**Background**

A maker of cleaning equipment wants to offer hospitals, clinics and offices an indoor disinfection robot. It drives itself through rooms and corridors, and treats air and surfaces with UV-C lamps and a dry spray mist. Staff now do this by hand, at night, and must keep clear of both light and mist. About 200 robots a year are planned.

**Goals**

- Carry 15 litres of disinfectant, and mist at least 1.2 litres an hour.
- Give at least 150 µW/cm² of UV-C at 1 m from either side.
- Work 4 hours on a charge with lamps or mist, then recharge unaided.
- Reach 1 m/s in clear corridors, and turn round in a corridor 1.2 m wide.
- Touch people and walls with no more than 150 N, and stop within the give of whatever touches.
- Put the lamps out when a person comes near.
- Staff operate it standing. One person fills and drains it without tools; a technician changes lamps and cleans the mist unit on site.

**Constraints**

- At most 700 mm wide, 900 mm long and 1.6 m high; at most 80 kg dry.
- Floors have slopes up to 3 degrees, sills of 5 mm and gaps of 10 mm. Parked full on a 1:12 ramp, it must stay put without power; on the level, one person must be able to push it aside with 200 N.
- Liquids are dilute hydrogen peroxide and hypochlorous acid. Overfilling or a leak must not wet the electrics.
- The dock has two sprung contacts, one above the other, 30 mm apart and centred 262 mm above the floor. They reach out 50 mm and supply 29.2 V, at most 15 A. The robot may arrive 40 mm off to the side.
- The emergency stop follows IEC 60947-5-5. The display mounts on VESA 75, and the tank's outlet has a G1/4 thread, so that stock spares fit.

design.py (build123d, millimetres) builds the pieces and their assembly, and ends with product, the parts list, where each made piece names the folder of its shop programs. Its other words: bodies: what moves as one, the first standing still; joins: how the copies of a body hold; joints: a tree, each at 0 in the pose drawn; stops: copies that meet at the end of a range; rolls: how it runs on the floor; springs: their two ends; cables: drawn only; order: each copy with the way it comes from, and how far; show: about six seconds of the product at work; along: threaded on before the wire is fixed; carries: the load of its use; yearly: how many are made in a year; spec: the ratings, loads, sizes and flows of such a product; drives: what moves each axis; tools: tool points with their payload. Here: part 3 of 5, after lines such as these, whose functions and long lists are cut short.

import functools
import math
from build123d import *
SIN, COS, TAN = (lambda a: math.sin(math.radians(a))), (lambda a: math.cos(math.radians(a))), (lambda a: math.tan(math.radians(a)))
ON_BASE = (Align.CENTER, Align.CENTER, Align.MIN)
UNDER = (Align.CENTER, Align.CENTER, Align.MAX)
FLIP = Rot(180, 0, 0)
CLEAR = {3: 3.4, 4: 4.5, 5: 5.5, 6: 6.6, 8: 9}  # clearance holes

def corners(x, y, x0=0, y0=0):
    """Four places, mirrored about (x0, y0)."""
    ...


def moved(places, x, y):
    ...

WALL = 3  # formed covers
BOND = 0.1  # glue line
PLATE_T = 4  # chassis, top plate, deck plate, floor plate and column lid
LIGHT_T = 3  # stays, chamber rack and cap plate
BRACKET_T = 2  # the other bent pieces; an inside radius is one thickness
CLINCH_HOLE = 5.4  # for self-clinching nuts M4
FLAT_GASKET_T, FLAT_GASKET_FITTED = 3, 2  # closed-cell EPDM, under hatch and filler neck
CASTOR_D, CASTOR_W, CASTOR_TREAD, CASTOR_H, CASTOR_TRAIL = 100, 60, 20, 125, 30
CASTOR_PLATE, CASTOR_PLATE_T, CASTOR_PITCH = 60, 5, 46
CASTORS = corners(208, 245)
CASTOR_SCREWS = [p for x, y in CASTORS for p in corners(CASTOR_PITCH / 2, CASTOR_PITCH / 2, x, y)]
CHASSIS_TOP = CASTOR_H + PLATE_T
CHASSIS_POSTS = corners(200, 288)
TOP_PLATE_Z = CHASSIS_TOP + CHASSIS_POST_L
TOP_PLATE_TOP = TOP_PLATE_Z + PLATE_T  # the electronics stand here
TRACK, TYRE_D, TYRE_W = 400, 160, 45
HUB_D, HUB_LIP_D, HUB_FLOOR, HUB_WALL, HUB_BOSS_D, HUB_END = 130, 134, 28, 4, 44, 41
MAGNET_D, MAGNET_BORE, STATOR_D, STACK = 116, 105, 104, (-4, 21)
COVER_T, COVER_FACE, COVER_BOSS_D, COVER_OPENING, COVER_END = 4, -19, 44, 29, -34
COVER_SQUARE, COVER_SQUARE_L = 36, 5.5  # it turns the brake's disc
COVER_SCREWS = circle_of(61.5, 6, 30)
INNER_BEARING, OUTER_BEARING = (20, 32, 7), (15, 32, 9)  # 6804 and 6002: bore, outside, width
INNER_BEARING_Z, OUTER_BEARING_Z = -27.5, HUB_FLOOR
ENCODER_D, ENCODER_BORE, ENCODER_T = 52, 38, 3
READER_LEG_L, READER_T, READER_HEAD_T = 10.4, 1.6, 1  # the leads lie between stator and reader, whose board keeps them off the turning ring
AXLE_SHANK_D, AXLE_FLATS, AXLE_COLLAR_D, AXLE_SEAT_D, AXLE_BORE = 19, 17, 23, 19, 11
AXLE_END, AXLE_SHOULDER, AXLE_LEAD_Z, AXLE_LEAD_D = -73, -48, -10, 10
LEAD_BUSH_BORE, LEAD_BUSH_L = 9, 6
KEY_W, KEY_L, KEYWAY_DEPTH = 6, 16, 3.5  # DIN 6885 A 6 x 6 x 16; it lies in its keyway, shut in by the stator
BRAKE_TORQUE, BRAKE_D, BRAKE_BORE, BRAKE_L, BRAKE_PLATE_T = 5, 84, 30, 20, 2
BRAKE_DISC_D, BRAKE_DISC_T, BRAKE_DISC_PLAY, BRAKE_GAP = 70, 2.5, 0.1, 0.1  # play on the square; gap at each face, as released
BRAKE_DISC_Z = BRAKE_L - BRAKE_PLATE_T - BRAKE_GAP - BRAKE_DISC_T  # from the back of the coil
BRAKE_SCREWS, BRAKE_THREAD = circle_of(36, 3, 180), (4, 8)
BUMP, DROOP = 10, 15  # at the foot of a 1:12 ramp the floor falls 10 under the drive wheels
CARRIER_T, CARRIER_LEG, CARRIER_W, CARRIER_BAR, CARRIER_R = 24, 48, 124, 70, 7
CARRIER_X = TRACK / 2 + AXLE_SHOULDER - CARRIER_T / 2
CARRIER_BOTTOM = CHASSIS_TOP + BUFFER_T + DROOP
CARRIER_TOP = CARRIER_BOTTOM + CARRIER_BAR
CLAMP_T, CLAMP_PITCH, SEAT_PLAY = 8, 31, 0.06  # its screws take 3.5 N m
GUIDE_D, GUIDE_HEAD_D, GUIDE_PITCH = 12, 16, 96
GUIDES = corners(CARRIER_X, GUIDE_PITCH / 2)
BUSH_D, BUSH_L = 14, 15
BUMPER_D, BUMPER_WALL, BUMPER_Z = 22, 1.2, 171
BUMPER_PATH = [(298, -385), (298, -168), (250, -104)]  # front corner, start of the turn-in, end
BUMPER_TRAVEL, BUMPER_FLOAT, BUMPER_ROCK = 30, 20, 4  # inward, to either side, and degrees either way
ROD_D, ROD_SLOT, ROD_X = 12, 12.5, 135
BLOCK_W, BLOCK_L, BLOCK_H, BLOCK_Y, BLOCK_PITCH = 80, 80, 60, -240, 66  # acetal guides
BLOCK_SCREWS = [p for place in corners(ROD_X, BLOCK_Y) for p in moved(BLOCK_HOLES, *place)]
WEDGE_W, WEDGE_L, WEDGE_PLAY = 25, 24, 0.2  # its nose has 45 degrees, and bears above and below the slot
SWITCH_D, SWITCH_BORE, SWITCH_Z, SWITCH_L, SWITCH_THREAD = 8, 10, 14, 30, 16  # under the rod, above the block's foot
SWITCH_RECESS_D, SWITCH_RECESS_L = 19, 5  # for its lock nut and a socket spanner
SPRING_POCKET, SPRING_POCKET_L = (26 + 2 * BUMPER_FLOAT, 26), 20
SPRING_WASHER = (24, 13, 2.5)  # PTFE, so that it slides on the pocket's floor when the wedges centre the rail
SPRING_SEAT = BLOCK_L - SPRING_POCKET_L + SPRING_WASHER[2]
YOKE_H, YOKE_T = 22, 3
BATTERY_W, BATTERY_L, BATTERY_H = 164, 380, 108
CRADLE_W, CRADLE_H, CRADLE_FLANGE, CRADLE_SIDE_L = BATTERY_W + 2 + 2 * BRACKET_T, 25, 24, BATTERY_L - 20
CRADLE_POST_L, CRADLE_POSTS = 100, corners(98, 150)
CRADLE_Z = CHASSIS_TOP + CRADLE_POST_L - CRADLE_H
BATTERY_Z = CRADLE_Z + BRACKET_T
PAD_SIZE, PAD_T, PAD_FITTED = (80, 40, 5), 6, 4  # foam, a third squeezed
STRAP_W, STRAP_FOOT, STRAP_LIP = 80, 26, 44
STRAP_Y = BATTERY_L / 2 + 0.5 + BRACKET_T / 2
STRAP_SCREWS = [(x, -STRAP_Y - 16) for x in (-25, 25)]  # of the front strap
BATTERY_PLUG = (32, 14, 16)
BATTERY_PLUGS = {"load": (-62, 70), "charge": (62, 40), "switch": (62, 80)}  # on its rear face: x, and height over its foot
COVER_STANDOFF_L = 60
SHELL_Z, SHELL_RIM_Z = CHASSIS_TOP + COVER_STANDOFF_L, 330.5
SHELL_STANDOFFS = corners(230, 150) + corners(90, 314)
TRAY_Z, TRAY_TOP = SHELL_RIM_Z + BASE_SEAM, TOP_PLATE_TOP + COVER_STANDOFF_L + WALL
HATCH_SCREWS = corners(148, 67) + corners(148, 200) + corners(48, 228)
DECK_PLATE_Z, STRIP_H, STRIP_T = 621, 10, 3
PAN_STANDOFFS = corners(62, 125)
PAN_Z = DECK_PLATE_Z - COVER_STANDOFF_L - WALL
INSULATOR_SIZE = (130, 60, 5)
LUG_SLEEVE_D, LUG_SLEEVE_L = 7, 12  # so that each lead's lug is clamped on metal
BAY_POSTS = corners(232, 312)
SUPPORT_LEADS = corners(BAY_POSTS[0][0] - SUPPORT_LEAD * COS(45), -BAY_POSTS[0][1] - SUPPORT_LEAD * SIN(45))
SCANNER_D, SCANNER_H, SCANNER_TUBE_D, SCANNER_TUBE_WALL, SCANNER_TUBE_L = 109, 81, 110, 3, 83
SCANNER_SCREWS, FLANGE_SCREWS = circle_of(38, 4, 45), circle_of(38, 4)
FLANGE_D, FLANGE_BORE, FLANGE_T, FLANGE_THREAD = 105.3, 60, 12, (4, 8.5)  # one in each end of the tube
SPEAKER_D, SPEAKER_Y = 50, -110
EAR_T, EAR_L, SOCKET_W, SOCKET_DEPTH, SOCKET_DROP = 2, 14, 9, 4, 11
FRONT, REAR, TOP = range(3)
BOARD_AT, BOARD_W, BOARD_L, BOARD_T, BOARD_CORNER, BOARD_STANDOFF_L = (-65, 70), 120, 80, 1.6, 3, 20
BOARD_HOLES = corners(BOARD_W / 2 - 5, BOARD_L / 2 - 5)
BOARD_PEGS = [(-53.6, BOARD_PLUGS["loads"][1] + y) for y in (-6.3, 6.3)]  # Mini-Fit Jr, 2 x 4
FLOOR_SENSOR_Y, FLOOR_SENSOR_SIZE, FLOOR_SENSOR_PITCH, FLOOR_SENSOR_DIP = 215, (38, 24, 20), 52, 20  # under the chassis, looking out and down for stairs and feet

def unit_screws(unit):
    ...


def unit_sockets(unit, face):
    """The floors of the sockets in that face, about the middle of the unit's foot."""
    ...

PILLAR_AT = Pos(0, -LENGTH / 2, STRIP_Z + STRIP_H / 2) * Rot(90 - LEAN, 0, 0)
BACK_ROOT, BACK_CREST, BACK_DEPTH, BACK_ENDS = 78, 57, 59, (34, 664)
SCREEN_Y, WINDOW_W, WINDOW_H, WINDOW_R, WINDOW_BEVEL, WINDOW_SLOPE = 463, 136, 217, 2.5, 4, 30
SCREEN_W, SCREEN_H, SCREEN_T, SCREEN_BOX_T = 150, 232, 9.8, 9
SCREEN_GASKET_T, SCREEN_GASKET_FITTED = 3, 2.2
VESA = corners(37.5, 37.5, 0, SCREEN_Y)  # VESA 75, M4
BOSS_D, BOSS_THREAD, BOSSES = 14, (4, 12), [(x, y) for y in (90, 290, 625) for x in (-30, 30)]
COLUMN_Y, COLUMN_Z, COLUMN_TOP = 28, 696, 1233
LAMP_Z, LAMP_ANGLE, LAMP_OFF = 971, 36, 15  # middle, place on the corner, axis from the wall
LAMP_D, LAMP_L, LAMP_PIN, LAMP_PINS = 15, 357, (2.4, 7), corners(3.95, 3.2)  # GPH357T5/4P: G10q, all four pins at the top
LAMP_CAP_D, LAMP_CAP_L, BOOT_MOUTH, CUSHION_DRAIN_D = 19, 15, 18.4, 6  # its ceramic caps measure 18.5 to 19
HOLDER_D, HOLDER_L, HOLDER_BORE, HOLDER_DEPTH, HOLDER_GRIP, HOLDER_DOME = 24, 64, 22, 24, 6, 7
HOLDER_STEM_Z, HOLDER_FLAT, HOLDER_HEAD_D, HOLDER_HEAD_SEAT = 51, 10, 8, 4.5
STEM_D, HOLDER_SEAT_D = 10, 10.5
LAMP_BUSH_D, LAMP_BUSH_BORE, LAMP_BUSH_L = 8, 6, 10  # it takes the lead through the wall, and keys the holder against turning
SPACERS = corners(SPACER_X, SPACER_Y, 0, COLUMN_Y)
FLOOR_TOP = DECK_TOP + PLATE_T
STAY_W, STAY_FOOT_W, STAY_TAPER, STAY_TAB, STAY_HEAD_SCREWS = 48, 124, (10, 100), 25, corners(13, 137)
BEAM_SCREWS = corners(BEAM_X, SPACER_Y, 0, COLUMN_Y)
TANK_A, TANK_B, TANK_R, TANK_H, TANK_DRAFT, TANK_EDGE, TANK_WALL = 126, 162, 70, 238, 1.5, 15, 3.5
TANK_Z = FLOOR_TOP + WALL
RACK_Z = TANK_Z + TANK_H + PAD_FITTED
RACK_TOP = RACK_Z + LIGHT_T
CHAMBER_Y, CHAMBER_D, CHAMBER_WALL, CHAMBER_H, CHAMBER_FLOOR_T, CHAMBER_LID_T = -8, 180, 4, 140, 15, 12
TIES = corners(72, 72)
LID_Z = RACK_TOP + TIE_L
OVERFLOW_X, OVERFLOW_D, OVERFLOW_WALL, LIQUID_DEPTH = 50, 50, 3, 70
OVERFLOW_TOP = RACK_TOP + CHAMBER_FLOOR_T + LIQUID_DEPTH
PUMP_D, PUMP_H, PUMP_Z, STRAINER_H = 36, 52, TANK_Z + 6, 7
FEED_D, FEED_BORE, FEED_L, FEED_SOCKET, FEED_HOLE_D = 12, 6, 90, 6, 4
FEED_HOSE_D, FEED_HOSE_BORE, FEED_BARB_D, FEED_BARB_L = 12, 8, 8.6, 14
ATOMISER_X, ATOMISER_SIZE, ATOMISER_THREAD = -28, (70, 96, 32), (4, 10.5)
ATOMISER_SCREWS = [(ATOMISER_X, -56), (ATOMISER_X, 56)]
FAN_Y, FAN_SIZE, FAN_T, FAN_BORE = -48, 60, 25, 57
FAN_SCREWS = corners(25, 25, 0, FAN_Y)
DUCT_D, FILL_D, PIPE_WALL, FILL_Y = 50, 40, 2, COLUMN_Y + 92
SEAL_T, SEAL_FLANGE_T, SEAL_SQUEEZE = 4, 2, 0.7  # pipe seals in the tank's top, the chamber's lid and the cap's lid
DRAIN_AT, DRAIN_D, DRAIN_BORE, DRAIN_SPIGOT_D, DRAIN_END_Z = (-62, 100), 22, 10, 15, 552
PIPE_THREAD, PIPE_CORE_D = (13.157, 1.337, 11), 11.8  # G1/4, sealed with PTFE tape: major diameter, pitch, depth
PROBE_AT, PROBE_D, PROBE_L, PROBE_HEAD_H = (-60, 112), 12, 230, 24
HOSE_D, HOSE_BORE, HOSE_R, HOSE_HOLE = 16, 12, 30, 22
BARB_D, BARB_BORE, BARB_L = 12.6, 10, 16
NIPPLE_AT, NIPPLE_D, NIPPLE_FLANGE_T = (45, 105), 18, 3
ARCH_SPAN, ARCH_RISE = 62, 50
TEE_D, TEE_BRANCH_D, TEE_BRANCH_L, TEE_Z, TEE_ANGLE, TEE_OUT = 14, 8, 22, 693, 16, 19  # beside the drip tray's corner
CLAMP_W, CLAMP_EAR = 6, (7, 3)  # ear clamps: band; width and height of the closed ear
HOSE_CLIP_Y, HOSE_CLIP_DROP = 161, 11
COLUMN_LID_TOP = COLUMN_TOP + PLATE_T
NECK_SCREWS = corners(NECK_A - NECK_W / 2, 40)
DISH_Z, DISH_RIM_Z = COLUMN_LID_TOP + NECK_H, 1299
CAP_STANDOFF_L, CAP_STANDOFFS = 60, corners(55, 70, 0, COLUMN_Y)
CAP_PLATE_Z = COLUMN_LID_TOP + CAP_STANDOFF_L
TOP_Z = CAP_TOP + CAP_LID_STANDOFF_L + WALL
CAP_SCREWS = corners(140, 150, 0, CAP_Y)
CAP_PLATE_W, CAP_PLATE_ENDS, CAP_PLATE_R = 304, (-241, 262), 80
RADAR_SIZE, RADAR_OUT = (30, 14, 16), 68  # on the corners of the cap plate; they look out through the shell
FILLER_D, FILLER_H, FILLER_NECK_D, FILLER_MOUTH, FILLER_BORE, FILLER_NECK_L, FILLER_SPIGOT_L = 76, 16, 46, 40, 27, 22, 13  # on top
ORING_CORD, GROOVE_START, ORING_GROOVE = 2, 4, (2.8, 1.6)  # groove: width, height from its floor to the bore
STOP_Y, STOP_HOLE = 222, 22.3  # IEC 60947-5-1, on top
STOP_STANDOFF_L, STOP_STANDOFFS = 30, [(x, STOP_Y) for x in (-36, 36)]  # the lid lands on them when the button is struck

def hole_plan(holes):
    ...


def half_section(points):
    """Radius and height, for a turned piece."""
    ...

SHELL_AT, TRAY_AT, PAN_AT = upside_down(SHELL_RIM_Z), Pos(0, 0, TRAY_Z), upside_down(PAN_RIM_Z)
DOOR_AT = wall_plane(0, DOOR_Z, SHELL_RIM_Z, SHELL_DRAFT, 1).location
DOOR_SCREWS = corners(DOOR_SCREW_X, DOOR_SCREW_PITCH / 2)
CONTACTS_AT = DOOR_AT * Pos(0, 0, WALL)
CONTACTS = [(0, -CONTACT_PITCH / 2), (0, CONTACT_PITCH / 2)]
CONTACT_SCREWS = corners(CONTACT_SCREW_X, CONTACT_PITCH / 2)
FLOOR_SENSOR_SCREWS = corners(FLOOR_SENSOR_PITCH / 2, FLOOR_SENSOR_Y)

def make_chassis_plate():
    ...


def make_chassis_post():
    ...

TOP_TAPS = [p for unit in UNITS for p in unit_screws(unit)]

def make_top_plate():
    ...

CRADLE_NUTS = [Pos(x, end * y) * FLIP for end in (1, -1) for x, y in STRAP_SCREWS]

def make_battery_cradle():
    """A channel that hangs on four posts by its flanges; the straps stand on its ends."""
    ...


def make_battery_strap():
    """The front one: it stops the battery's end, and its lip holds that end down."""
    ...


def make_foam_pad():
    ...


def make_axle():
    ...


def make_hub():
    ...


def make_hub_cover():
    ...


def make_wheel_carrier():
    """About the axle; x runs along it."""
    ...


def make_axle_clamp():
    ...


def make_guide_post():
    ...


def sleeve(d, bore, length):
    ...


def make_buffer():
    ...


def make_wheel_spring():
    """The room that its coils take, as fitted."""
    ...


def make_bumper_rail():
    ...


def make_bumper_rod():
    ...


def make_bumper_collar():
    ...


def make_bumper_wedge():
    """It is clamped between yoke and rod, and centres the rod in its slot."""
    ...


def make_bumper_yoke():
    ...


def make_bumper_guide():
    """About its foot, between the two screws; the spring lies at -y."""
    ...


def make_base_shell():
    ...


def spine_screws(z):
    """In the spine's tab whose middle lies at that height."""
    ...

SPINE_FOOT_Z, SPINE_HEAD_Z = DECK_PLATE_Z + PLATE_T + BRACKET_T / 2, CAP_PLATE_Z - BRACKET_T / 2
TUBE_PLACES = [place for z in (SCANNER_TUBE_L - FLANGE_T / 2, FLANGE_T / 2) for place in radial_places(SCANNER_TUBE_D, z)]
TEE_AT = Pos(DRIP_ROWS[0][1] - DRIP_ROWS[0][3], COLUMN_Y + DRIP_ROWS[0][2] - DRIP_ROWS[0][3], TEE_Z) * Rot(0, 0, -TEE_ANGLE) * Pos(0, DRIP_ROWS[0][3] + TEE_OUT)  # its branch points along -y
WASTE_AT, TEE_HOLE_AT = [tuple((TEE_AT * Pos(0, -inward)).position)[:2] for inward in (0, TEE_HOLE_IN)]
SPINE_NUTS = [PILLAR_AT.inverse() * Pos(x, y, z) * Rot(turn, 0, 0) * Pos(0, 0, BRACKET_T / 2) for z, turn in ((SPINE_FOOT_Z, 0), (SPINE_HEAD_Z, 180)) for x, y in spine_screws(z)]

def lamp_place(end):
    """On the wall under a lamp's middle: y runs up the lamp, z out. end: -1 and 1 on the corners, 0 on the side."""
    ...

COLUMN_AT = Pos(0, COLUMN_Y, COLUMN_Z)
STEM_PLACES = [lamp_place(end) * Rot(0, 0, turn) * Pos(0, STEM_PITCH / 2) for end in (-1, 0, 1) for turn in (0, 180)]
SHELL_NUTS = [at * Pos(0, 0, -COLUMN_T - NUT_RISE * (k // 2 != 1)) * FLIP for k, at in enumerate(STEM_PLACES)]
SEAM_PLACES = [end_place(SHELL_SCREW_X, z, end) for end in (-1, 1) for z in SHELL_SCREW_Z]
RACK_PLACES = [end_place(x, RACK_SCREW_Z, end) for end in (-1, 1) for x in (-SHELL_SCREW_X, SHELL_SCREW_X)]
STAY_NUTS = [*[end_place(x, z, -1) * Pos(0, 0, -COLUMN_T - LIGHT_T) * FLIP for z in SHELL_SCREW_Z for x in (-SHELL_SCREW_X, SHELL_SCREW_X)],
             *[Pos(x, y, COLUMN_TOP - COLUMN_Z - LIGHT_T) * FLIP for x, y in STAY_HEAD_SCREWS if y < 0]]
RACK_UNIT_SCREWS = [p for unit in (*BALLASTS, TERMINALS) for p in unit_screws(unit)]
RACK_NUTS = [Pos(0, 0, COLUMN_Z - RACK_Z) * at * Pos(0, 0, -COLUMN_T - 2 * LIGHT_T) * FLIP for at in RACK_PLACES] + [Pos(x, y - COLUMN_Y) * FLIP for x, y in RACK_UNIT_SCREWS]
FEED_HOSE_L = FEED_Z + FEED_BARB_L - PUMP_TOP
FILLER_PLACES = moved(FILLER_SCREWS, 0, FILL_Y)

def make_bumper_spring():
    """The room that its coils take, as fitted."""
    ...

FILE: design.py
def make_power_board():
    with BuildPart() as board:
        with BuildSketch():
            RectangleRounded(BOARD_W, BOARD_L, BOARD_CORNER)
            with Locations(*BOARD_HOLES):
                Circle(1.6, mode=Mode.SUBTRACT)
            with Locations(*BOARD_PEGS):
                Circle(1.5, mode=Mode.SUBTRACT)
        extrude(amount=BOARD_T)
    return board.part


# ================================================================ Bought parts

SCREW_HEADS = {"ISO4762": {3: (5.5, 3, 2.5), 4: (7, 4, 3), 6: (10, 6, 5), 8: (13, 8, 6)}, "ISO7380": {4: (7.6, 2.2, 2.5), 5: (9.5, 2.75, 3)}}  # diameter, height, key


@functools.cache
def make_screw(standard, d, length):
    across, high, key = SCREW_HEADS[standard][d]
    with BuildPart() as screw:
        with BuildSketch(Plane.XZ):
            with BuildLine():
                Polyline((0.62 * key, high), (0, high), (0, -length), (0.4 * d, -length), (d / 2, 0.1 * d - length), (d / 2, 0), (across / 2, 0), (across / 2, 0.15 * high))
                if standard == "ISO7380":
                    RadiusArc((across / 2, 0.15 * high), (0.62 * key, high), -0.6 * across)
                else:
                    Polyline((across / 2, 0.15 * high), (across / 2, 0.9 * high), (across / 2 - 0.1 * high, high), (0.62 * key, high))
            make_face()
        revolve(axis=Axis.Z)
        with BuildSketch(Plane.XY.offset(high)):
            RegularPolygon(key / 2, 6, major_radius=False)
        extrude(amount=-0.6 * high, mode=Mode.SUBTRACT)
    return screw.part


THUMB_HEADS = {4: (16, 9.5, 3.5), 5: (20, 11.5, 4)}  # DIN 464: diameter, height, width of the knurl
THUMB_SCREW_L, LID_SCREW_L = 8, 20


def make_thumb_screw(d, length):
    across, high, knurl = THUMB_HEADS[d]
    with BuildPart() as screw:
        revolve(half_section([(0, -length), (d / 2, -length), (d / 2, 0), (d, 0), (d, high - knurl), (across / 2, high - knurl), (across / 2, high), (0, high)]), Axis.Z)
    return screw.part


def make_spring_washer():
    return sleeve(*SPRING_WASHER)


@functools.cache
def make_nut(d, flats, high):
    with BuildPart() as nut:
        with BuildSketch():
            RegularPolygon(flats / 2, 6, major_radius=False)
            Circle(d / 2, mode=Mode.SUBTRACT)
        extrude(amount=high)
    return nut.part


def make_lock_nut():
    """ISO 7040 M6."""
    with BuildPart() as nut:
        add(make_nut(6, 10, 5.2))
        revolve(half_section([(3, 5.2), (4.7, 5.2), (4, 7), (3, 7)]), Axis.Z)
    return nut.part


def make_clinch_nut():
    """M4; its body stands on the sheet."""
    with BuildPart() as nut:
        revolve(half_section([(2, -0.9), (CLINCH_HOLE / 2, -0.9), (CLINCH_HOLE / 2, 0), (3.95, 0), (3.95, 2), (2, 2)]), Axis.Z)
    return nut.part


STANDOFF_FLATS, STANDOFF_DEPTH, STANDOFF_STUD = {3: 5.5, 4: 7, 6: 10}, 10, 8


def standoff_threads(d, length, stud=False):
    """Whether it is male, start and end of each thread."""
    if stud:
        return [(True, 0, -STANDOFF_STUD), (False, length, length - min(STANDOFF_DEPTH, length - 2))]
    return [(False, 0, length)] if length <= 2 * STANDOFF_DEPTH else [(False, 0, STANDOFF_DEPTH), (False, length, length - STANDOFF_DEPTH)]


def make_standoff(d, length, stud=False):
    with BuildPart() as standoff:
        with BuildSketch():
            RegularPolygon(STANDOFF_FLATS[d] / 2, 6, major_radius=False)
        extrude(amount=length)
        for male, start, end in standoff_threads(d, length, stud):
            with Locations((0, 0, (start + end) / 2)):
                Cylinder(d / 2, abs(end - start), mode=Mode.ADD if male else Mode.SUBTRACT)
    return standoff.part


def make_bearing_ring(bearing, outer):
    bore, outside, width = bearing
    split = bore + 0.32 * (outside - bore)
    return sleeve(outside, split + 0.4, width) if outer else sleeve(split, bore, width)


def make_o_ring(bore, cord=ORING_CORD):
    with BuildPart() as ring:
        Torus((bore + cord) / 2, cord / 2)
    return ring.part


def make_castor_mount():
    with BuildPart() as mount:
        with BuildSketch():
            RectangleRounded(CASTOR_PLATE, CASTOR_PLATE, 4)
            with GridLocations(CASTOR_PITCH, CASTOR_PITCH, 2, 2):
                Circle(CLEAR[6] / 2, mode=Mode.SUBTRACT)
        extrude(amount=-CASTOR_PLATE_T)
        Cylinder(22, 9, align=UNDER)  # ball race
        Cylinder(5, 50, align=UNDER)  # swivel pin
    return mount.part


CASTOR_AXLE = Pos(0, CASTOR_TRAIL, CASTOR_D / 2 - CASTOR_H)


def make_castor_hood():
    gap = CASTOR_W - 2 * CASTOR_TREAD
    with BuildPart() as hood:
        with BuildSketch(Plane.YZ):
            with Locations((CASTOR_TRAIL, CASTOR_D / 2 - CASTOR_H)):
                Circle(CASTOR_D / 2 + 3)
                Rectangle(3 * CASTOR_D, 3 * CASTOR_D, rotation=35, align=(Align.CENTER, Align.MAX), mode=Mode.SUBTRACT)
        extrude(amount=CASTOR_W / 2 - 0.5, both=True)
        with Locations((0, 0, -9.1)):
            Cylinder(gap / 2 + 4, CASTOR_D / 2, align=UNDER)
        with Locations(CASTOR_AXLE * Rot(0, 90, 0)):
            Cylinder(0.4 * CASTOR_D, gap)
            with Locations((0, 0, (CASTOR_W + gap) / 4), (0, 0, -(CASTOR_W + gap) / 4)):
                Cylinder(CASTOR_D / 2 + 1, CASTOR_TREAD, mode=Mode.SUBTRACT)
            Cylinder(4.05, CASTOR_W, mode=Mode.SUBTRACT)
        Cylinder(5.05, 50.2, align=UNDER, mode=Mode.SUBTRACT)
    return hood.part


def make_castor_wheels():
    """Both wheels on their pin, which lies along z."""
    with BuildPart() as wheels:
        with Locations((0, 0, (CASTOR_W - CASTOR_TREAD) / 2)):
            Cylinder(CASTOR_D / 2, CASTOR_TREAD - 0.2)
        fillet(wheels.edges().filter_by(GeomType.CIRCLE), 4)
        with BuildSketch(Plane.XY.offset(CASTOR_W / 2)):
            Circle(0.38 * CASTOR_D)
            Circle(0.12 * CASTOR_D, mode=Mode.SUBTRACT)
        extrude(amount=-2, mode=Mode.SUBTRACT)
        Cylinder(4, CASTOR_W / 2 - 4, align=ON_BASE)
        mirror(about=Plane.XY)
    return wheels.part


def make_stator():
    """27 wound teeth round a keyed bore."""
    with BuildPart() as stator:
        with BuildSketch(Plane.XY.offset(STACK[0])):
            Circle(STATOR_D / 2)
            with PolarLocations(STATOR_D / 2, 27):
                Rectangle(4, 2.5, mode=Mode.SUBTRACT)
            Circle(AXLE_SEAT_D / 2, mode=Mode.SUBTRACT)
            Rectangle(AXLE_SEAT_D / 2 - KEYWAY_DEPTH + KEY_W + 0.2, KEY_W, align=(Align.MIN, Align.CENTER), mode=Mode.SUBTRACT)
        extrude(amount=STACK[1] - STACK[0])
        with Locations((0, 0, STACK[0] - 5)):  # end windings
            add(sleeve(STATOR_D - 6, 62, STACK[1] - STACK[0] + 10))
    return stator.part


def make_magnet_ring():
    return sleeve(MAGNET_D, MAGNET_BORE, STACK[1] - STACK[0])


def make_encoder_ring():
    return sleeve(ENCODER_D, ENCODER_BORE, ENCODER_T)


def make_encoder_reader():
    """Its legs stand on the stator, on z = 0."""
    with BuildPart() as reader:
        with PolarLocations(ENCODER_D / 2 - 2, 3):
            Cylinder(3, READER_LEG_L, align=ON_BASE)
        with Locations((0, 0, READER_LEG_L)):
            add(sleeve(ENCODER_D + 6, AXLE_COLLAR_D + 4, READER_T))
        with Locations((ENCODER_D / 2 - 3, 0, READER_LEG_L + READER_T)):
            Box(6, 8, READER_HEAD_T, align=ON_BASE)
    return reader.part


def make_brake():
    thread_d, depth = BRAKE_THREAD
    with BuildPart() as brake:
        add(sleeve(BRAKE_D, BRAKE_BORE, BRAKE_DISC_Z - BRAKE_GAP))
        with Locations((0, 0, COVER_END - AXLE_SHOULDER - 2)):  # room for the hub cover's boss
            Cylinder(COVER_BOSS_D / 2 + 1, BRAKE_L, align=ON_BASE, mode=Mode.SUBTRACT)
        with PolarLocations((BRAKE_D + BRAKE_DISC_D) / 4, 3):  # pillars of the end plate
            Cylinder(2.5, BRAKE_L, align=ON_BASE)
        with Locations((0, 0, BRAKE_L - BRAKE_PLATE_T)):
            add(sleeve(BRAKE_D, COVER_BOSS_D + 2, BRAKE_PLATE_T))
        with Locations(*BRAKE_SCREWS):
            Cylinder(thread_d / 2, depth, align=ON_BASE, mode=Mode.SUBTRACT)
    return brake.part


def make_brake_disc():
    with BuildPart() as disc:
        with BuildSketch():
            Circle(BRAKE_DISC_D / 2)
            RectangleRounded(COVER_SQUARE + BRAKE_DISC_PLAY, COVER_SQUARE + BRAKE_DISC_PLAY, 3, mode=Mode.SUBTRACT)
        extrude(amount=BRAKE_DISC_T)
    return disc.part


def make_key():
    with BuildPart() as key:
        with BuildSketch():
            SlotOverall(KEY_L, KEY_W)
        extrude(amount=KEY_W)
    return key.part


def make_tyre():
    with BuildPart() as tyre:
        Cylinder(TYRE_D / 2, TYRE_W)
        fillet(tyre.edges().filter_by(GeomType.CIRCLE), 8)
        Cylinder(HUB_D / 2, TYRE_W, mode=Mode.SUBTRACT)
        with Locations((0, 0, -9), (0, 0, 6)):  # tread grooves
            add(sleeve(TYRE_D + 2, TYRE_D - 4, 3), mode=Mode.SUBTRACT)
    return tyre.part


def make_guide_bush():
    return sleeve(BUSH_D, GUIDE_D + 0.02, BUSH_L)


def make_tube_plug():
    with BuildPart() as plug:
        Cylinder(BUMPER_D / 2, 3, align=ON_BASE)
        fillet(plug.edges().sort_by(Axis.Z)[-1], 2)
        Cylinder(BUMPER_D / 2 - BUMPER_WALL + 0.3, 12, align=UNDER)
    return plug.part


def make_lead_bush():
    return sleeve(AXLE_LEAD_D - BOND, LEAD_BUSH_BORE, LEAD_BUSH_L)


def make_lug_sleeve():
    return sleeve(LUG_SLEEVE_D, 4.3, LUG_SLEEVE_L)


def make_grommet(d):
    """In a cable hole of a plate that lies on z = 0."""
    bore, hole = d / 2 - 3, d / 2
    with BuildPart() as grommet:
        revolve(half_section([(bore, -2), (hole, -2), (hole + 1.5, 0), (hole, 0), (hole, PLATE_T), (hole + 3, PLATE_T), (hole + 3, PLATE_T + 2), (bore, PLATE_T + 2)]), Axis.Z)
    return grommet.part


def make_bumper_switch():
    with BuildPart() as switch:
        Cylinder(SWITCH_D / 2, SWITCH_L, align=UNDER)
    return switch.part


def make_battery():
    with BuildPart() as battery:
        Box(BATTERY_W, BATTERY_L, BATTERY_H, align=ON_BASE)
        fillet(battery.edges(), 5)
        with Locations(*[(x, BATTERY_L / 2, z) for x, z in BATTERY_PLUGS.values()]):  # keyed plugs
            Box(*BATTERY_PLUG, align=(Align.CENTER, Align.MIN, Align.CENTER))
        with Locations((0, BATTERY_L / 2, BATTERY_H / 2)):  # recessed grip
            Box(STRAP_W, 44, 24, mode=Mode.SUBTRACT)
        with Locations((0, BATTERY_L / 2 - 13, BATTERY_H / 2)):
            Box(STRAP_W, 18, 30, align=ON_BASE, mode=Mode.SUBTRACT)
    return battery.part


CHARGE_FUSE_SIZE = (44, 14, 12)


def make_charge_fuse():
    with BuildPart() as holder:
        Box(*CHARGE_FUSE_SIZE, align=ON_BASE)
        fillet(holder.edges().filter_by(Axis.Z), 3)
    return holder.part


def make_floor_sensor():
    """It hangs under z = 0, and looks along -y."""
    w, l, h = FLOOR_SENSOR_SIZE
    with BuildPart() as sensor:
        Box(FLOOR_SENSOR_PITCH + EAR_L, l, EAR_T, align=UNDER)
        with BuildSketch(Plane.YZ):
            Polygon((-l / 2, 0), (h * TAN(FLOOR_SENSOR_DIP) - l / 2, -h), (l / 2, -h), (l / 2, 0), align=None)
        extrude(amount=w / 2, both=True)
        with GridLocations(FLOOR_SENSOR_PITCH, 0, 2, 1):
            Hole(CLEAR[4] / 2)
    return sensor.part


def make_presence_sensor():
    """It looks along -y."""
    with BuildPart() as sensor:
        Box(*RADAR_SIZE, align=ON_BASE)
        fillet(sensor.edges().filter_by(Axis.Z).group_by(Axis.Y)[0], 3)
    return sensor.part


@functools.cache
def make_unit(unit, fins=0):
    """A cased unit with two ears and keyed sockets."""
    (x, y), (w, l, h), (across, along), _ = unit
    with BuildPart() as case:
        Box(max(w, across + EAR_L), max(l, along + EAR_L), EAR_T, align=ON_BASE)
        Box(w, l, h, align=ON_BASE)
        if fins:
            with Locations((0, 0, h)):
                with GridLocations(w / fins, 0, fins, 1):
                    Box(0.6 * w / fins, l - 20, 16, mode=Mode.SUBTRACT)
        for face, turn in ((FRONT, 90), (REAR, -90), (TOP, 0)):
            for place in unit_sockets(unit, face):
                with Locations(Location(place, (turn, 0, 0))):
                    Box(SOCKET_W, SOCKET_W, SOCKET_DEPTH, align=ON_BASE, mode=Mode.SUBTRACT)
        with Locations(*moved(unit_screws(unit), -x, -y)):
            Hole(CLEAR[4] / 2)
    return case.part


def make_panel_part(flange_d, flange_t, thread, length):
    """A sensor or switch for a round hole: its flange lies on z = 0."""
    with BuildPart() as part:
        Cylinder(flange_d / 2, flange_t, align=ON_BASE)
        chamfer(part.edges().sort_by(Axis.Z)[-1], flange_t / 2)
        Cylinder(thread / 2, length, align=UNDER)
        with Locations((0, 0, flange_t)):
            Cylinder(0.32 * flange_d, 1, mode=Mode.SUBTRACT)
    return part.part


def make_switch_knob():
    with BuildPart() as knob:
        Cylinder(7.6, 3, align=ON_BASE)
        Box(4, 14, 10, align=ON_BASE)
    return knob.part


def make_scanner():
    """Its base, which faces up, on z = 0."""
    with BuildPart() as scanner:
        Cylinder(SCANNER_D / 2, SCANNER_H, align=UNDER)
        fillet(scanner.edges().sort_by(Axis.Z)[0], 6)
        with Locations((0, 0, 12 - SCANNER_H)):
            add(make_scanner_window(), mode=Mode.SUBTRACT)
        with Locations(*SCANNER_SCREWS):
            Cylinder(2, 10, align=UNDER, mode=Mode.SUBTRACT)
    return scanner.part


def make_scanner_window():
    return sleeve(SCANNER_D, SCANNER_D - 6, 44)


def make_speaker():
    with BuildPart() as speaker:
        revolve(half_section([(0, 5), (SPEAKER_D / 2 - 3, 0), (SPEAKER_D / 2, 0), (SPEAKER_D / 2, 3), (14, 9), (14, 16), (0, 16)]), Axis.Z)
    return speaker.part


def make_screen():
    """Glass on z = 0."""
    with BuildPart() as screen:
        with BuildSketch():
            RectangleRounded(SCREEN_W, SCREEN_H, 4)
        extrude(amount=-SCREEN_T)
        Box(92, 110, SCREEN_T + SCREEN_BOX_T, align=UNDER)
        with Locations(*[(x, y - SCREEN_Y, -SCREEN_T - SCREEN_BOX_T) for x, y in VESA]):
            Cylinder(2, 9, align=ON_BASE, mode=Mode.SUBTRACT)
    return screen.part


def make_lamp():
    with BuildPart() as lamp:
        Cylinder(LAMP_D / 2, LAMP_L)
        with Locations((0, 0, (LAMP_L - LAMP_CAP_L) / 2), (0, 0, (LAMP_CAP_L - LAMP_L) / 2)):
            Cylinder(LAMP_CAP_D / 2, LAMP_CAP_L)
        with Locations(*[(x, y, LAMP_L / 2) for x, y in LAMP_PINS]):
            Cylinder(LAMP_PIN[0] / 2, LAMP_PIN[1], align=ON_BASE)
    return lamp.part


def lamp_boot(holes, depth):
    """Silicone that fills a holder's bore; its lip seals round the lamp's cap."""
    with BuildPart() as boot:
        Cylinder((HOLDER_BORE - BOND) / 2, HOLDER_DEPTH, align=ON_BASE)
        Cylinder(BOOT_MOUTH / 2, HOLDER_GRIP, align=ON_BASE, mode=Mode.SUBTRACT)
        extrude(hole_plan(holes), amount=depth, mode=Mode.SUBTRACT)
    return boot.part

def make_lamp_socket():
    return lamp_boot([((y, x), LAMP_PIN[0]) for x, y in LAMP_PINS], HOLDER_GRIP + LAMP_PIN[1] + 0.5)


def make_lamp_cushion():
    return lamp_boot([((0, 0), CUSHION_DRAIN_D)], HOLDER_DEPTH)


def make_lamp_spacer():
    return sleeve(STEM_D, 4.3, LAMP_OFF - HOLDER_FLAT)


def make_lamp_bush():
    return sleeve(LAMP_BUSH_D, LAMP_BUSH_BORE, LAMP_BUSH_L)


def make_hose(run):
    """Along those corners, about the first."""
    with BuildPart() as hose:
        with BuildLine() as line:
            FilletPolyline(*[Vector(p) - Vector(run[0]) for p in run], radius=HOSE_R)
        with BuildSketch(Plane((0, 0, 0), z_dir=Vector(run[1]) - Vector(run[0]))):
            Circle(HOSE_D / 2)
            Circle(HOSE_BORE / 2, mode=Mode.SUBTRACT)
        sweep(path=line.wire())
    return hose.part


def make_hose_clamp(d):
    """As closed; its ear points along x."""
    width, height = CLAMP_EAR
    with BuildPart() as clamp:
        with BuildSketch():
            Circle(d / 2 + 0.5)
            with Locations((d / 2 + 0.5, 0)):
                Rectangle(height, width / 2)
            with Locations((d / 2 + height - 0.5, 0)):
                SlotOverall(width, 2, rotation=90)
            Circle(d / 2 - 0.1, mode=Mode.SUBTRACT)
        extrude(amount=CLAMP_W)
    return clamp.part


def make_waste_tee():
    with BuildPart() as tee:
        Cylinder(TEE_D / 2, TEE_D)
        Cylinder(BARB_D / 2, TEE_D + 2 * BARB_L)
        Cylinder(TEE_BRANCH_D / 2, TEE_BRANCH_L, rotation=(90, 0, 0), align=ON_BASE)
        Cylinder(TEE_BRANCH_D / 2 - 1, TEE_BRANCH_L, rotation=(90, 0, 0), align=ON_BASE, mode=Mode.SUBTRACT)
        Hole(BARB_BORE / 2)
    return tee.part


def make_hose_clip():
    """It hangs under z = 0, and is open below."""
    with BuildPart() as clip:
        with BuildSketch(Plane.YZ):
            Rectangle(HOSE_D, 2, align=(Align.CENTER, Align.MAX))
            with Locations((0, -HOSE_CLIP_DROP)):
                Circle(HOSE_D / 2 + 2)
                Circle(HOSE_D / 2 - 0.2, mode=Mode.SUBTRACT)
                Rectangle(0.8 * HOSE_D, HOSE_D, align=(Align.CENTER, Align.MAX), mode=Mode.SUBTRACT)
        extrude(amount=10, both=True)
    return clip.part


def make_pipe_seal(d):
    """For a pipe of that size; its lips lie on both faces of a wall as thick as the tank's."""
    bore, hole = d / 2 - SEAL_SQUEEZE, d / 2 + SEAL_T
    with BuildPart() as seal:
        revolve(half_section([(bore, -TANK_WALL - 3), (hole, -TANK_WALL - 3), (hole + 1, -TANK_WALL), (hole, -TANK_WALL), (hole, 0), (hole + 3, 0), (hole + 3, SEAL_FLANGE_T), (bore, SEAL_FLANGE_T)]), Axis.Z)
    return seal.part


def make_level_probe():
    """Its head lies on z = 0."""
    with BuildPart() as probe:
        Cylinder(PROBE_D / 2 + 5, PROBE_HEAD_H, align=ON_BASE)
        Cylinder(PROBE_D / 2, PROBE_L, align=UNDER)
        chamfer([probe.edges().sort_by(Axis.Z)[k] for k in (0, -1)], 2)
    return probe.part


def make_pump():
    with BuildPart() as pump:
        Cylinder(PUMP_D / 2, PUMP_H, align=ON_BASE)
        fillet(pump.edges().sort_by(Axis.Z)[-1], 3)
        Cylinder(FEED_BARB_D / 2, PUMP_H + FEED_BARB_L, align=ON_BASE)
        with Locations((0, 0, 1)):
            Cylinder(FEED_BORE / 2, PUMP_H + FEED_BARB_L, align=ON_BASE, mode=Mode.SUBTRACT)
            with PolarLocations(PUMP_D / 2, 6):
                Box(PUMP_D, 2, STRAINER_H - 2, align=ON_BASE, mode=Mode.SUBTRACT)
    return pump.part


def make_feed_hose():
    return sleeve(FEED_HOSE_D, FEED_HOSE_BORE, FEED_HOSE_L)


def make_atomiser():
    w, l, h = ATOMISER_SIZE
    with BuildPart() as atomiser:
        Box(w, l, h, align=ON_BASE)
        fillet(atomiser.edges().filter_by(Axis.Z), 8)
        Box(16, l + 28, 3, align=ON_BASE)
        with Locations((0, 0, h)):
            with GridLocations(32, 30, 2, 3):  # six ceramic discs
                Cylinder(10, 8, mode=Mode.SUBTRACT)
        with Locations(*moved(ATOMISER_SCREWS, -ATOMISER_X, 0)):
            Hole(CLEAR[4] / 2)
    return atomiser.part


def make_float_switch():
    """Its thread starts at z = 0, under the lid."""
    drop = LID_Z - OVERFLOW_TOP
    with BuildPart() as switch:
        Cylinder(4, CHAMBER_LID_T + 2, align=ON_BASE)
        Cylinder(7, 4, align=UNDER)
        Cylinder(3.5, drop + 15, align=UNDER)
        with Locations((0, 0, -drop - 4)):
            Cylinder(9, 18)
    return switch.part


def make_gland():
    with BuildPart() as gland:
        Cylinder(6, 8, align=UNDER)
        with BuildSketch():
            RegularPolygon(7.5, 6, major_radius=False)
        extrude(amount=3.5)
        revolve(half_section([(0, 3.5), (6, 3.5), (6, 5.5), (8.3, 5.5), (8.3, 17), (6, 22), (0, 22)]), Axis.Z)
        Hole(2.5)
    return gland.part


def make_blower_frame():
    with BuildPart() as frame:
        with BuildSketch():
            RectangleRounded(FAN_SIZE, FAN_SIZE, 4)
            Circle(FAN_BORE / 2, mode=Mode.SUBTRACT)
            with Locations(*moved(FAN_SCREWS, 0, -FAN_Y)):
                Circle(2.15, mode=Mode.SUBTRACT)
        extrude(amount=FAN_T)
        Cylinder(15, 3, align=ON_BASE)
        with PolarLocations(FAN_BORE / 4 + 0.5, 3):
            Box(FAN_BORE / 2, 3, 3, align=ON_BASE)
        Cylinder(1.5, 18, align=ON_BASE)
    return frame.part


def make_blower_rotor():
    with BuildPart() as rotor:
        with Locations((0, 0, 3.1)):
            Cylinder(15, FAN_T - 4, align=ON_BASE)
        with Locations(*[Rot(0, 0, 360 * k / 7) * Pos(20, 0, 14) * Rot(45, 0, 0) for k in range(7)]):
            Box(14, 16, 1.2)
        Cylinder(1.53, 18.1, align=ON_BASE, mode=Mode.SUBTRACT)
    return rotor.part


VALVE_FLATS, VALVE_DROP, VALVE_BORE, VALVE_TAIL_L, VALVE_PLUG_D, VALVE_PLUG_L = 24, 17, 8, 32, 18, 13
VALVE_AXIS, VALVE_TAIL = Pos(0, 0, -VALVE_DROP) * Rot(-90, 0, 0), Pos(0, 0, -VALVE_DROP) * Rot(0, -90, 0)


def make_valve_body():
    major, _, depth = PIPE_THREAD
    with BuildPart() as body:
        Cylinder(major / 2, depth - 2, align=ON_BASE)
        with BuildSketch():
            RegularPolygon(VALVE_FLATS / 2, 6, major_radius=False)
        extrude(amount=-30)
        with Locations(VALVE_TAIL):
            Cylinder(BARB_D / 2, VALVE_TAIL_L, align=ON_BASE)
            Cylinder(VALVE_BORE / 2, VALVE_TAIL_L, align=ON_BASE, mode=Mode.SUBTRACT)
        with Locations(VALVE_AXIS.position):
            Cylinder(VALVE_BORE / 2, VALVE_TAIL_L, align=ON_BASE, mode=Mode.SUBTRACT)
        with Locations(VALVE_AXIS):
            Cylinder(VALVE_PLUG_D / 2 + 0.05, VALVE_PLUG_L + 0.1, mode=Mode.SUBTRACT)
            Cylinder(3.05, VALVE_FLATS, align=ON_BASE, mode=Mode.SUBTRACT)
            with Locations((4, -4.5, VALVE_FLATS / 2), (-4.5, 8, VALVE_FLATS / 2)):  # stops of the handle
                Cylinder(1.5, 4, align=ON_BASE)
    return body.part


def make_valve_handle():
    """Plug, stem and handle about the stem's axis; shut."""
    with BuildPart() as handle:
        Cylinder(VALVE_PLUG_D / 2, VALVE_PLUG_L)
        Cylinder(3, VALVE_FLATS / 2 + 4, align=ON_BASE)
        with Locations((0, 0, VALVE_FLATS / 2 + 0.2)):
            Box(22, 6, 6, align=(Align.MIN, Align.CENTER, Align.MIN))
            Cylinder(3, 6, align=ON_BASE)
        Sphere(VALVE_BORE / 2 + 0.5, mode=Mode.SUBTRACT)
        for turn in ((0, -90, 0), (-90, 0, 0)):  # the passage turns a corner
            Cylinder(VALVE_BORE / 2, 10, rotation=turn, align=ON_BASE, mode=Mode.SUBTRACT)
    return handle.part


def make_filler_plug():
    with BuildPart() as plug:
        revolve(half_section([(0, 0), (FILLER_MOUTH / 2 - 4, 0), (FILLER_MOUTH / 2 - 4, -14), (FILLER_MOUTH / 2 - 1, -14), (FILLER_MOUTH / 2 + 0.3, -10), (FILLER_MOUTH / 2 + 0.3, 0), (28, 0), (28, 2), (25, 4), (0, 4)]), Axis.Z)
        with Locations((28, 0, 1)):  # pull tab
            Box(28, 16, 2, align=ON_BASE)
    return plug.part


STOP_TRAVEL = 5


def make_stop_body():
    with BuildPart() as body:
        Cylinder(14.75, 11, align=ON_BASE)
        Cylinder(11, 13, align=UNDER)
        with Locations((0, 0, 11)):
            Cylinder(9.1, 10, align=UNDER, mode=Mode.SUBTRACT)
    return body.part


def make_stop_head():
    with BuildPart() as head:
        with Locations((0, 0, 22)):
            Cylinder(20, 17, align=ON_BASE)
        fillet(head.edges().sort_by(Axis.Z)[-1], 9)
        with Locations((0, 0, 1 + STOP_TRAVEL)):
            Cylinder(9, 20, align=ON_BASE)
    return head.part


def make_stop_contacts():
    with BuildPart() as contacts:
        with Locations((0, 0, -13)):
            Box(29.5, 29.5, 6, align=UNDER)
            with GridLocations(10, 0, 2, 1):
                Box(9.7, 38, 34, align=UNDER)
    return contacts.part


# ================================================================ Where the copies stand

def on(places, z):
    return [Pos(x, y, z) for x, y in places]


def under(places, z):
    return [Pos(x, y, z) * FLIP for x, y in places]


def each(frames, *places):
    return [frame * place for frame in frames for place in places]


TURNS = [Rot(0, 0, 0), Rot(0, 0, 180)]  # left and right, or front and rear
WHEELS = each(TURNS, Pos(TRACK / 2, 0, TYRE_D / 2) * Rot(0, 90, 0))
BRAKES = each(WHEELS, Pos(0, 0, AXLE_SHOULDER))
CARRIERS = each(TURNS, Pos(CARRIER_X, 0, TYRE_D / 2))
CLAMPS = each(CARRIERS, Pos(0, 0, -AXLE_SHANK_D / 2 - CLAMP_T))
BUMPERS = each(TURNS, Pos(0, 0, BUMPER_Z))
RODS = each(BUMPERS, *[Pos(x, BLOCK_Y + BLOCK_L / 2, 0) * Rot(90, 0, 0) for x in (ROD_X, -ROD_X)])  # z from the yoke toward the tube
BLOCKS = each(TURNS, *on([(ROD_X, BLOCK_Y), (-ROD_X, BLOCK_Y)], CHASSIS_TOP))
TURN_IN = math.degrees(math.atan2(BUMPER_PATH[1][0] - BUMPER_PATH[2][0], BUMPER_PATH[2][1] - BUMPER_PATH[1][1]))
PLUGS = each(BUMPERS, *[Pos(k * BUMPER_PATH[2][0], BUMPER_PATH[2][1]) * Rot(0, 0, k * TURN_IN) * Rot(-90, 0, 0) for k in (1, -1)])
CASTOR_PLACES = on(CASTORS, CASTOR_H)
STRAPS = each(TURNS, Pos(0, 0, BATTERY_Z))
CHARGE_FUSE_AT = DOOR_AT * Pos(45, -44) * FLIP
FLOOR_SENSORS = each(TURNS, Pos(0, -FLOOR_SENSOR_Y, CASTOR_H))
HATCH_Z = TRAY_TOP + FLAT_GASKET_FITTED
DECK_PLATE_TOP = DECK_PLATE_Z + PLATE_T
SCANNER_Z = DECK_PLATE_Z - SCANNER_TUBE_L
BOARD_Z = TOP_PLATE_TOP + BOARD_STANDOFF_L
BOARD_SCREWS = moved(BOARD_HOLES, *BOARD_AT)
SCREEN_FRONT = -WALL - SCREEN_GASKET_FITTED
HALVES = each([COLUMN_AT], *TURNS)
STEMS = each(HALVES, *STEM_PLACES)
LAMPS = each(HALVES, *[lamp_place(end) * Pos(0, 0, LAMP_OFF) * Rot(-90, 0, 0) for end in (-1, 0, 1)])
HOLDERS = each(STEMS, Plane((0, -HOLDER_STEM_Z, LAMP_OFF), x_dir=(0, 0, 1), z_dir=(0, 1, 0)).location)
TANK_AT, RACK_AT, CHAMBER_AT, LID_AT = Pos(0, COLUMN_Y, TANK_Z), Pos(0, COLUMN_Y, RACK_TOP), Pos(0, CHAMBER_Y, RACK_TOP), Pos(0, CHAMBER_Y, LID_Z)
FEED_AT = Pos(OVERFLOW_X, CHAMBER_Y)
VALVE_AT = Pos(*DRAIN_AT, DRAIN_END_Z)
CAP_PLATE_TOP = CAP_PLATE_Z + LIGHT_T
STOP_AT = Pos(0, STOP_Y, TOP_Z)
HEAD_AT, FILLER_AT = Pos(0, COLUMN_Y, TOP_Z + SEAL_FLANGE_T), Pos(0, FILL_Y, TOP_Z + FLAT_GASKET_FITTED)
RADARS = [Pos(x, y, CAP_PLATE_TOP) * Rot(0, 0, turn) * Pos(0, -RADAR_OUT) for (x, y), turn in
          zip(corners(CAP_PLATE_W / 2 - CAP_PLATE_R, (CAP_PLATE_ENDS[1] - CAP_PLATE_ENDS[0]) / 2 - CAP_PLATE_R, 0, sum(CAP_PLATE_ENDS) / 2), (45, 135, -45, -135))]
LEAD_BUSHES = each(WHEELS, Pos(-AXLE_COLLAR_D / 2, 0, AXLE_LEAD_Z) * Rot(0, 90, 0))
CLINCH_NUTS = [(host, frame * place) for host, frame, places in (("Spine-1", PILLAR_AT, SPINE_NUTS), ("Stay-1", HALVES[0], STAY_NUTS), ("Stay-2", HALVES[1], STAY_NUTS), ("Chamber rack-1", Pos(0, COLUMN_Y, RACK_Z), RACK_NUTS),
                                                                 ("Column shell-1", HALVES[0], SHELL_NUTS), ("Column shell-2", HALVES[1], SHELL_NUTS), ("Battery cradle-1", Pos(0, 0, CRADLE_Z), CRADLE_NUTS)) for place in places]
GROOVE_Z = GROOVE_START + ORING_GROOVE[0] / 2

NIPPLE_PLACE = TANK_AT * Pos(*NIPPLE_AT, TANK_H)
BARBS = [NIPPLE_PLACE * Pos(0, 0, NIPPLE_FLANGE_T), TEE_AT * Pos(0, 0, TEE_D / 2), TEE_AT * FLIP * Pos(0, 0, TEE_D / 2), VALVE_AT * VALVE_TAIL * Pos(0, 0, VALVE_TAIL_L - BARB_L)]  # z runs from root to tip
OVERFLOW_RUN = [place.position for place in each(BARBS[:1], Pos(0, 0, 0), Pos(0, 0, ARCH_RISE), Pos(0, ARCH_SPAN, ARCH_RISE), Pos(0, ARCH_SPAN, -25)) + each(BARBS[1:2], Pos(0, 0, 40), Pos(0, 0, 0))]
WASTE_DROP, WASTE_OUTLET = (190, 130), (135, 130)  # through side windows of top plate and chassis, clear of battery, bumper and the wheels' tracks
WASTE_RUN = [BARBS[2].position, (*WASTE_AT, DECK_PLATE_TOP + 21), (*SUPPORT_LEADS[1], DECK_PLATE_Z - 12), (*SUPPORT_LEADS[1], TOP_PLATE_TOP + 19),
             (*WASTE_DROP, TOP_PLATE_TOP + 19), (*WASTE_DROP, TOP_PLATE_Z - 30), (*WASTE_OUTLET, CRADLE_Z), (*WASTE_OUTLET, CASTOR_H - 20)]
DRAIN_RUN = [BARBS[3].position, (BARBS[3] * Pos(0, 0, 55)).position, *[(x, HOSE_CLIP_Y, PAN_Z - HOSE_CLIP_DROP) for x in (BARBS[3].position.X - 55, 140)]]

SCREWS = {  # name: standard, thread, length, places
    "Castor screw": ("ISO4762", 6, 20, on(CASTOR_SCREWS, CHASSIS_TOP)),
    "Chassis post screw": ("ISO4762", 8, 20, under(CHASSIS_POSTS, CASTOR_H) + on(CHASSIS_POSTS, TOP_PLATE_TOP)),
    "Bay post screw": ("ISO4762", 8, 20, under(BAY_POSTS, TOP_PLATE_Z) + on(BAY_POSTS, DECK_PLATE_TOP + BRACKET_T)),
    "Guide post screw": ("ISO4762", 6, 12, under(GUIDES, CASTOR_H) + on(GUIDES, TOP_PLATE_TOP)),
    "Hub screw": ("ISO4762", 3, 10, each(WHEELS, *under(COVER_SCREWS, -TYRE_W / 2 - COVER_T))),
    "Clamp screw": ("ISO4762", 6, 20, each(CLAMPS, *under([(0, -CLAMP_PITCH / 2), (0, CLAMP_PITCH / 2)], 0))),
    "Brake screw": ("ISO4762", 4, 30, each(BRAKES, *under(BRAKE_SCREWS, -CARRIER_T))),
    "Bumper guide screw": ("ISO4762", 6, 80, under(BLOCK_SCREWS, CASTOR_H)),
    "Yoke screw": ("ISO4762", 6, 35, each(RODS, Pos(0, 0, -YOKE_T) * FLIP)),
    "Strap screw": ("ISO7380", 4, 8, on(STRAP_SCREWS, BATTERY_Z + BRACKET_T)),
    "Cradle screw": ("ISO4762", 6, 10, under(CRADLE_POSTS, CASTOR_H) + on(CRADLE_POSTS, CRADLE_Z + CRADLE_H + BRACKET_T)),
    "Floor sensor screw": ("ISO7380", 4, 8, under(FLOOR_SENSOR_SCREWS, CASTOR_H - EAR_T)),
    "Door screw": ("ISO7380", 4, 12, each([CONTACTS_AT], *on(DOOR_SCREWS, 0))),
    "Base shell screw": ("ISO7380", 4, 10, under(SHELL_STANDOFFS, CASTOR_H) + on(SHELL_STANDOFFS, SHELL_Z + WALL)),
    "Contact screw": ("ISO7380", 4, 12, each([CONTACTS_AT], *under(CONTACT_SCREWS, -WALL))),
    "Lug screw": ("ISO7380", 4, 16, each([CONTACTS_AT], *under(CONTACTS, INSULATOR_SIZE[2] - LUG_SLEEVE_L))),
    "Unit screw": ("ISO7380", 4, 6, on(TOP_TAPS, TOP_PLATE_TOP + EAR_T)),
    "Board screw": ("ISO4762", 3, 10, under(BOARD_SCREWS, TOP_PLATE_Z) + on(BOARD_SCREWS, BOARD_Z + BOARD_T)),
    "Pan screw": ("ISO7380", 4, 10, under(PAN_STANDOFFS, PAN_Z) + on(PAN_STANDOFFS, DECK_PLATE_TOP)),
    "Hatch post screw": ("ISO7380", 4, 12, under(HATCH_SCREWS, TOP_PLATE_Z)),
    "Hatch screw": ("ISO7380", 4, 16, on(HATCH_SCREWS, HATCH_Z + WALL)),
    "Flange screw": ("ISO7380", 4, 10, on(FLANGE_SCREWS, DECK_PLATE_TOP)),
    "Tube screw": ("ISO7380", 4, 10, each([Pos(0, 0, SCANNER_Z)], *TUBE_PLACES)),
    "Scanner screw": ("ISO4762", 4, 20, on(SCANNER_SCREWS, SCANNER_Z + FLANGE_T)),
    "Beam screw": ("ISO4762", 6, 16, on(BEAM_SCREWS, DECK_PLATE_TOP + BRACKET_T)),
    "Spacer screw": ("ISO4762", 6, 16, under(SPACERS, DECK_PLATE_Z - BRACKET_T) + on(SPACERS, FLOOR_TOP + LIGHT_T)),
    "Spine screw": ("ISO7380", 4, 8, under(spine_screws(SPINE_FOOT_Z), DECK_PLATE_Z) + on(spine_screws(SPINE_HEAD_Z), CAP_PLATE_TOP)),
    "Screen screw": ("ISO7380", 4, 12, each([PILLAR_AT], *under(VESA, -BACK_DEPTH))),
    "Pillar screw": ("ISO7380", 4, 16, each([PILLAR_AT], *under(BOSSES, -BACK_DEPTH))),
    "Rack screw": ("ISO7380", 4, 12, each([COLUMN_AT], *RACK_PLACES)),
    "Ballast screw": ("ISO7380", 4, 8, on(RACK_UNIT_SCREWS, RACK_TOP + EAR_T)),
    "Tie post screw": ("ISO7380", 5, 12, under(moved(TIES, 0, CHAMBER_Y), RACK_Z)),
    "Atomiser screw": ("ISO7380", 4, 12, each([CHAMBER_AT], *on(ATOMISER_SCREWS, CHAMBER_FLOOR_T + 3))),
    "Blower screw": ("ISO4762", 4, 35, each([LID_AT], *on(FAN_SCREWS, CHAMBER_LID_T + FAN_T))),
    "Column screw": ("ISO7380", 4, 8, each(HALVES, *SEAM_PLACES)),
    "Holder screw": ("ISO4762", 4, 25, each(STEMS, Pos(0, 0, LAMP_OFF + HOLDER_HEAD_SEAT))),
    "Column lid screw": ("ISO7380", 4, 10, on(moved(STAY_HEAD_SCREWS, 0, COLUMN_Y), COLUMN_LID_TOP)),
    "Cap post screw": ("ISO4762", 6, 12, under(CAP_STANDOFFS, COLUMN_TOP) + on(CAP_STANDOFFS, CAP_PLATE_TOP)),
    "Dish screw": ("ISO7380", 4, 20, on(moved(NECK_SCREWS, 0, COLUMN_Y), DISH_Z + WALL)),
    "Cap shell screw": ("ISO7380", 4, 10, under(CAP_SCREWS + STOP_STANDOFFS, CAP_PLATE_Z)),
    "Outlet screw": ("ISO7380", 4, 16, under(FILLER_PLACES, TOP_Z - WALL)),
    "Cap lid screw": ("ISO7380", 4, 8, on(CAP_SCREWS, TOP_Z)),
}


def screws(name):
    *size, places = SCREWS[name]
    return at(places, make_screw(*size))


def at(places, piece):
    return [place * piece for place in places]


if __name__ == "__main__":
    assembly = Compound(children=[
        Pos(0, 0, CASTOR_H) * make_chassis_plate(),  # Chassis plate-1
        *at(on(CHASSIS_POSTS, CHASSIS_TOP), make_chassis_post()),  # Chassis post
        Pos(0, 0, TOP_PLATE_Z) * make_top_plate(),  # Top plate-1
        *at(CASTOR_PLACES, make_castor_mount()),  # Castor mount
        *at(CASTOR_PLACES, make_castor_hood()),  # Castor hood
        *at(each(CASTOR_PLACES, CASTOR_AXLE * Rot(0, 90, 0)), make_castor_wheels()),  # Castor wheels
        *at(under(CASTOR_SCREWS, CASTOR_H - CASTOR_PLATE_T) + under(BEAM_SCREWS, DECK_PLATE_Z - BRACKET_T) + on(BLOCK_SCREWS, CHASSIS_TOP + BLOCK_H), make_lock_nut()),  # Lock nut
        *at(WHEELS, make_axle()),  # Axle
        *at(LEAD_BUSHES, make_lead_bush()),  # Lead bush
        *at(each(WHEELS, Pos(AXLE_SEAT_D / 2 - KEYWAY_DEPTH, 0, sum(STACK) / 2) * Rot(0, 90, 0)), make_key()),  # Stator key
        *at(WHEELS, make_stator()),  # Wheel motor stator
        *at(each(WHEELS, Pos(0, 0, STACK[0])), make_magnet_ring()),  # Wheel motor rotor
        *at(each(WHEELS, Pos(0, 0, STACK[0]) * FLIP), make_encoder_reader()),  # Encoder reader
        *at(each(WHEELS, Pos(0, 0, INNER_BEARING_Z + INNER_BEARING[2])), make_encoder_ring()),  # Encoder ring
        *at(each(WHEELS, Pos(0, 0, INNER_BEARING_Z)), make_bearing_ring(INNER_BEARING, False)),  # Cover bearing inner ring
        *at(each(WHEELS, Pos(0, 0, INNER_BEARING_Z)), make_bearing_ring(INNER_BEARING, True)),  # Cover bearing outer ring
        *at(each(WHEELS, Pos(0, 0, OUTER_BEARING_Z)), make_bearing_ring(OUTER_BEARING, False)),  # Hub bearing inner ring
        *at(each(WHEELS, Pos(0, 0, OUTER_BEARING_Z)), make_bearing_ring(OUTER_BEARING, True)),  # Hub bearing outer ring
        *at(WHEELS, make_hub()),  # Hub
        *at(WHEELS, make_hub_cover()),  # Hub cover
        *at(WHEELS, make_tyre()),  # Tyre
        *at(BRAKES, make_brake()),  # Wheel brake
        *at(each(BRAKES, Pos(0, 0, BRAKE_DISC_Z)), make_brake_disc()),  # Wheel brake disc
        *at(CARRIERS, make_wheel_carrier()),  # Wheel carrier
        *at(CLAMPS, make_axle_clamp()),  # Axle clamp
        *at(on(GUIDES, CARRIER_BOTTOM) + on(GUIDES, CARRIER_TOP - BUSH_L - 0.5), make_guide_bush()),  # Guide bush
        *at(on(GUIDES, CHASSIS_TOP), make_guide_post()),  # Guide post
        *at(on(GUIDES, CHASSIS_TOP) + on(GUIDES, CARRIER_TOP + BUMP), make_buffer()),  # Buffer
        *at(on(GUIDES, CARRIER_TOP), make_wheel_spring()),  # Wheel spring
        *at(BUMPERS, make_bumper_rail()),  # Bumper rail
        *at(PLUGS, make_tube_plug()),  # Tube plug
        *at(each(RODS, Pos(0, 0, WEDGE_L)), make_bumper_rod()),  # Bumper rod
        *at(RODS, make_bumper_wedge()),  # Bumper wedge
        *at(each(RODS, Pos(0, 0, BLOCK_L + BUMPER_TRAVEL)), make_bumper_collar()),  # Bumper collar
        *at(each(RODS, Pos(0, 0, BLOCK_L - SPRING_POCKET_L)), make_spring_washer()),  # Bumper washer
        *at(each(RODS, Pos(0, 0, SPRING_SEAT)), make_bumper_spring()),  # Bumper spring
        *at(each(RODS[::2], Pos(-ROD_X, 0, -YOKE_T)), make_bumper_yoke()),  # Bumper yoke
        *at(BLOCKS, make_bumper_guide()),  # Bumper guide
        *at(each(BLOCKS, Pos(0, BLOCK_L / 2 - 1, SWITCH_Z) * Rot(-90, 0, 0)), make_bumper_switch()),  # Bumper switch
        *at(each(BLOCKS, Pos(0, BLOCK_L / 2 - SWITCH_RECESS_L, SWITCH_Z) * Rot(-90, 0, 0)), make_nut(SWITCH_D, 13, 3)),  # Bumper switch nut
        *at(FLOOR_SENSORS, make_floor_sensor()),  # Floor sensor
        *at(on(CRADLE_POSTS, CHASSIS_TOP), make_standoff(6, CRADLE_POST_L)),  # Cradle post
        Pos(0, 0, CRADLE_Z) * make_battery_cradle(),  # Battery cradle-1
        Pos(0, 0, BATTERY_Z) * make_battery(),  # Battery-1
        *at(STRAPS, make_battery_strap()),  # Battery strap
        *at(each(STRAPS[1:], *on(STRAP_SCREWS, BRACKET_T)), make_thumb_screw(4, THUMB_SCREW_L)),  # Thumb screw
        *at(each(STRAPS, Pos(0, STRAP_LIP - STRAP_Y - PAD_SIZE[1] / 2, BATTERY_H)) + on([(0, COLUMN_Y - 100), (0, COLUMN_Y + 30)], TANK_Z + TANK_H), make_foam_pad()),  # Foam pad
        *at(on(SHELL_STANDOFFS, CHASSIS_TOP) + on(PAN_STANDOFFS, PAN_Z + WALL) + on(HATCH_SCREWS, TOP_PLATE_TOP), make_standoff(4, COVER_STANDOFF_L)),  # Cover standoff
        SHELL_AT * make_base_shell(),  # Base shell-1
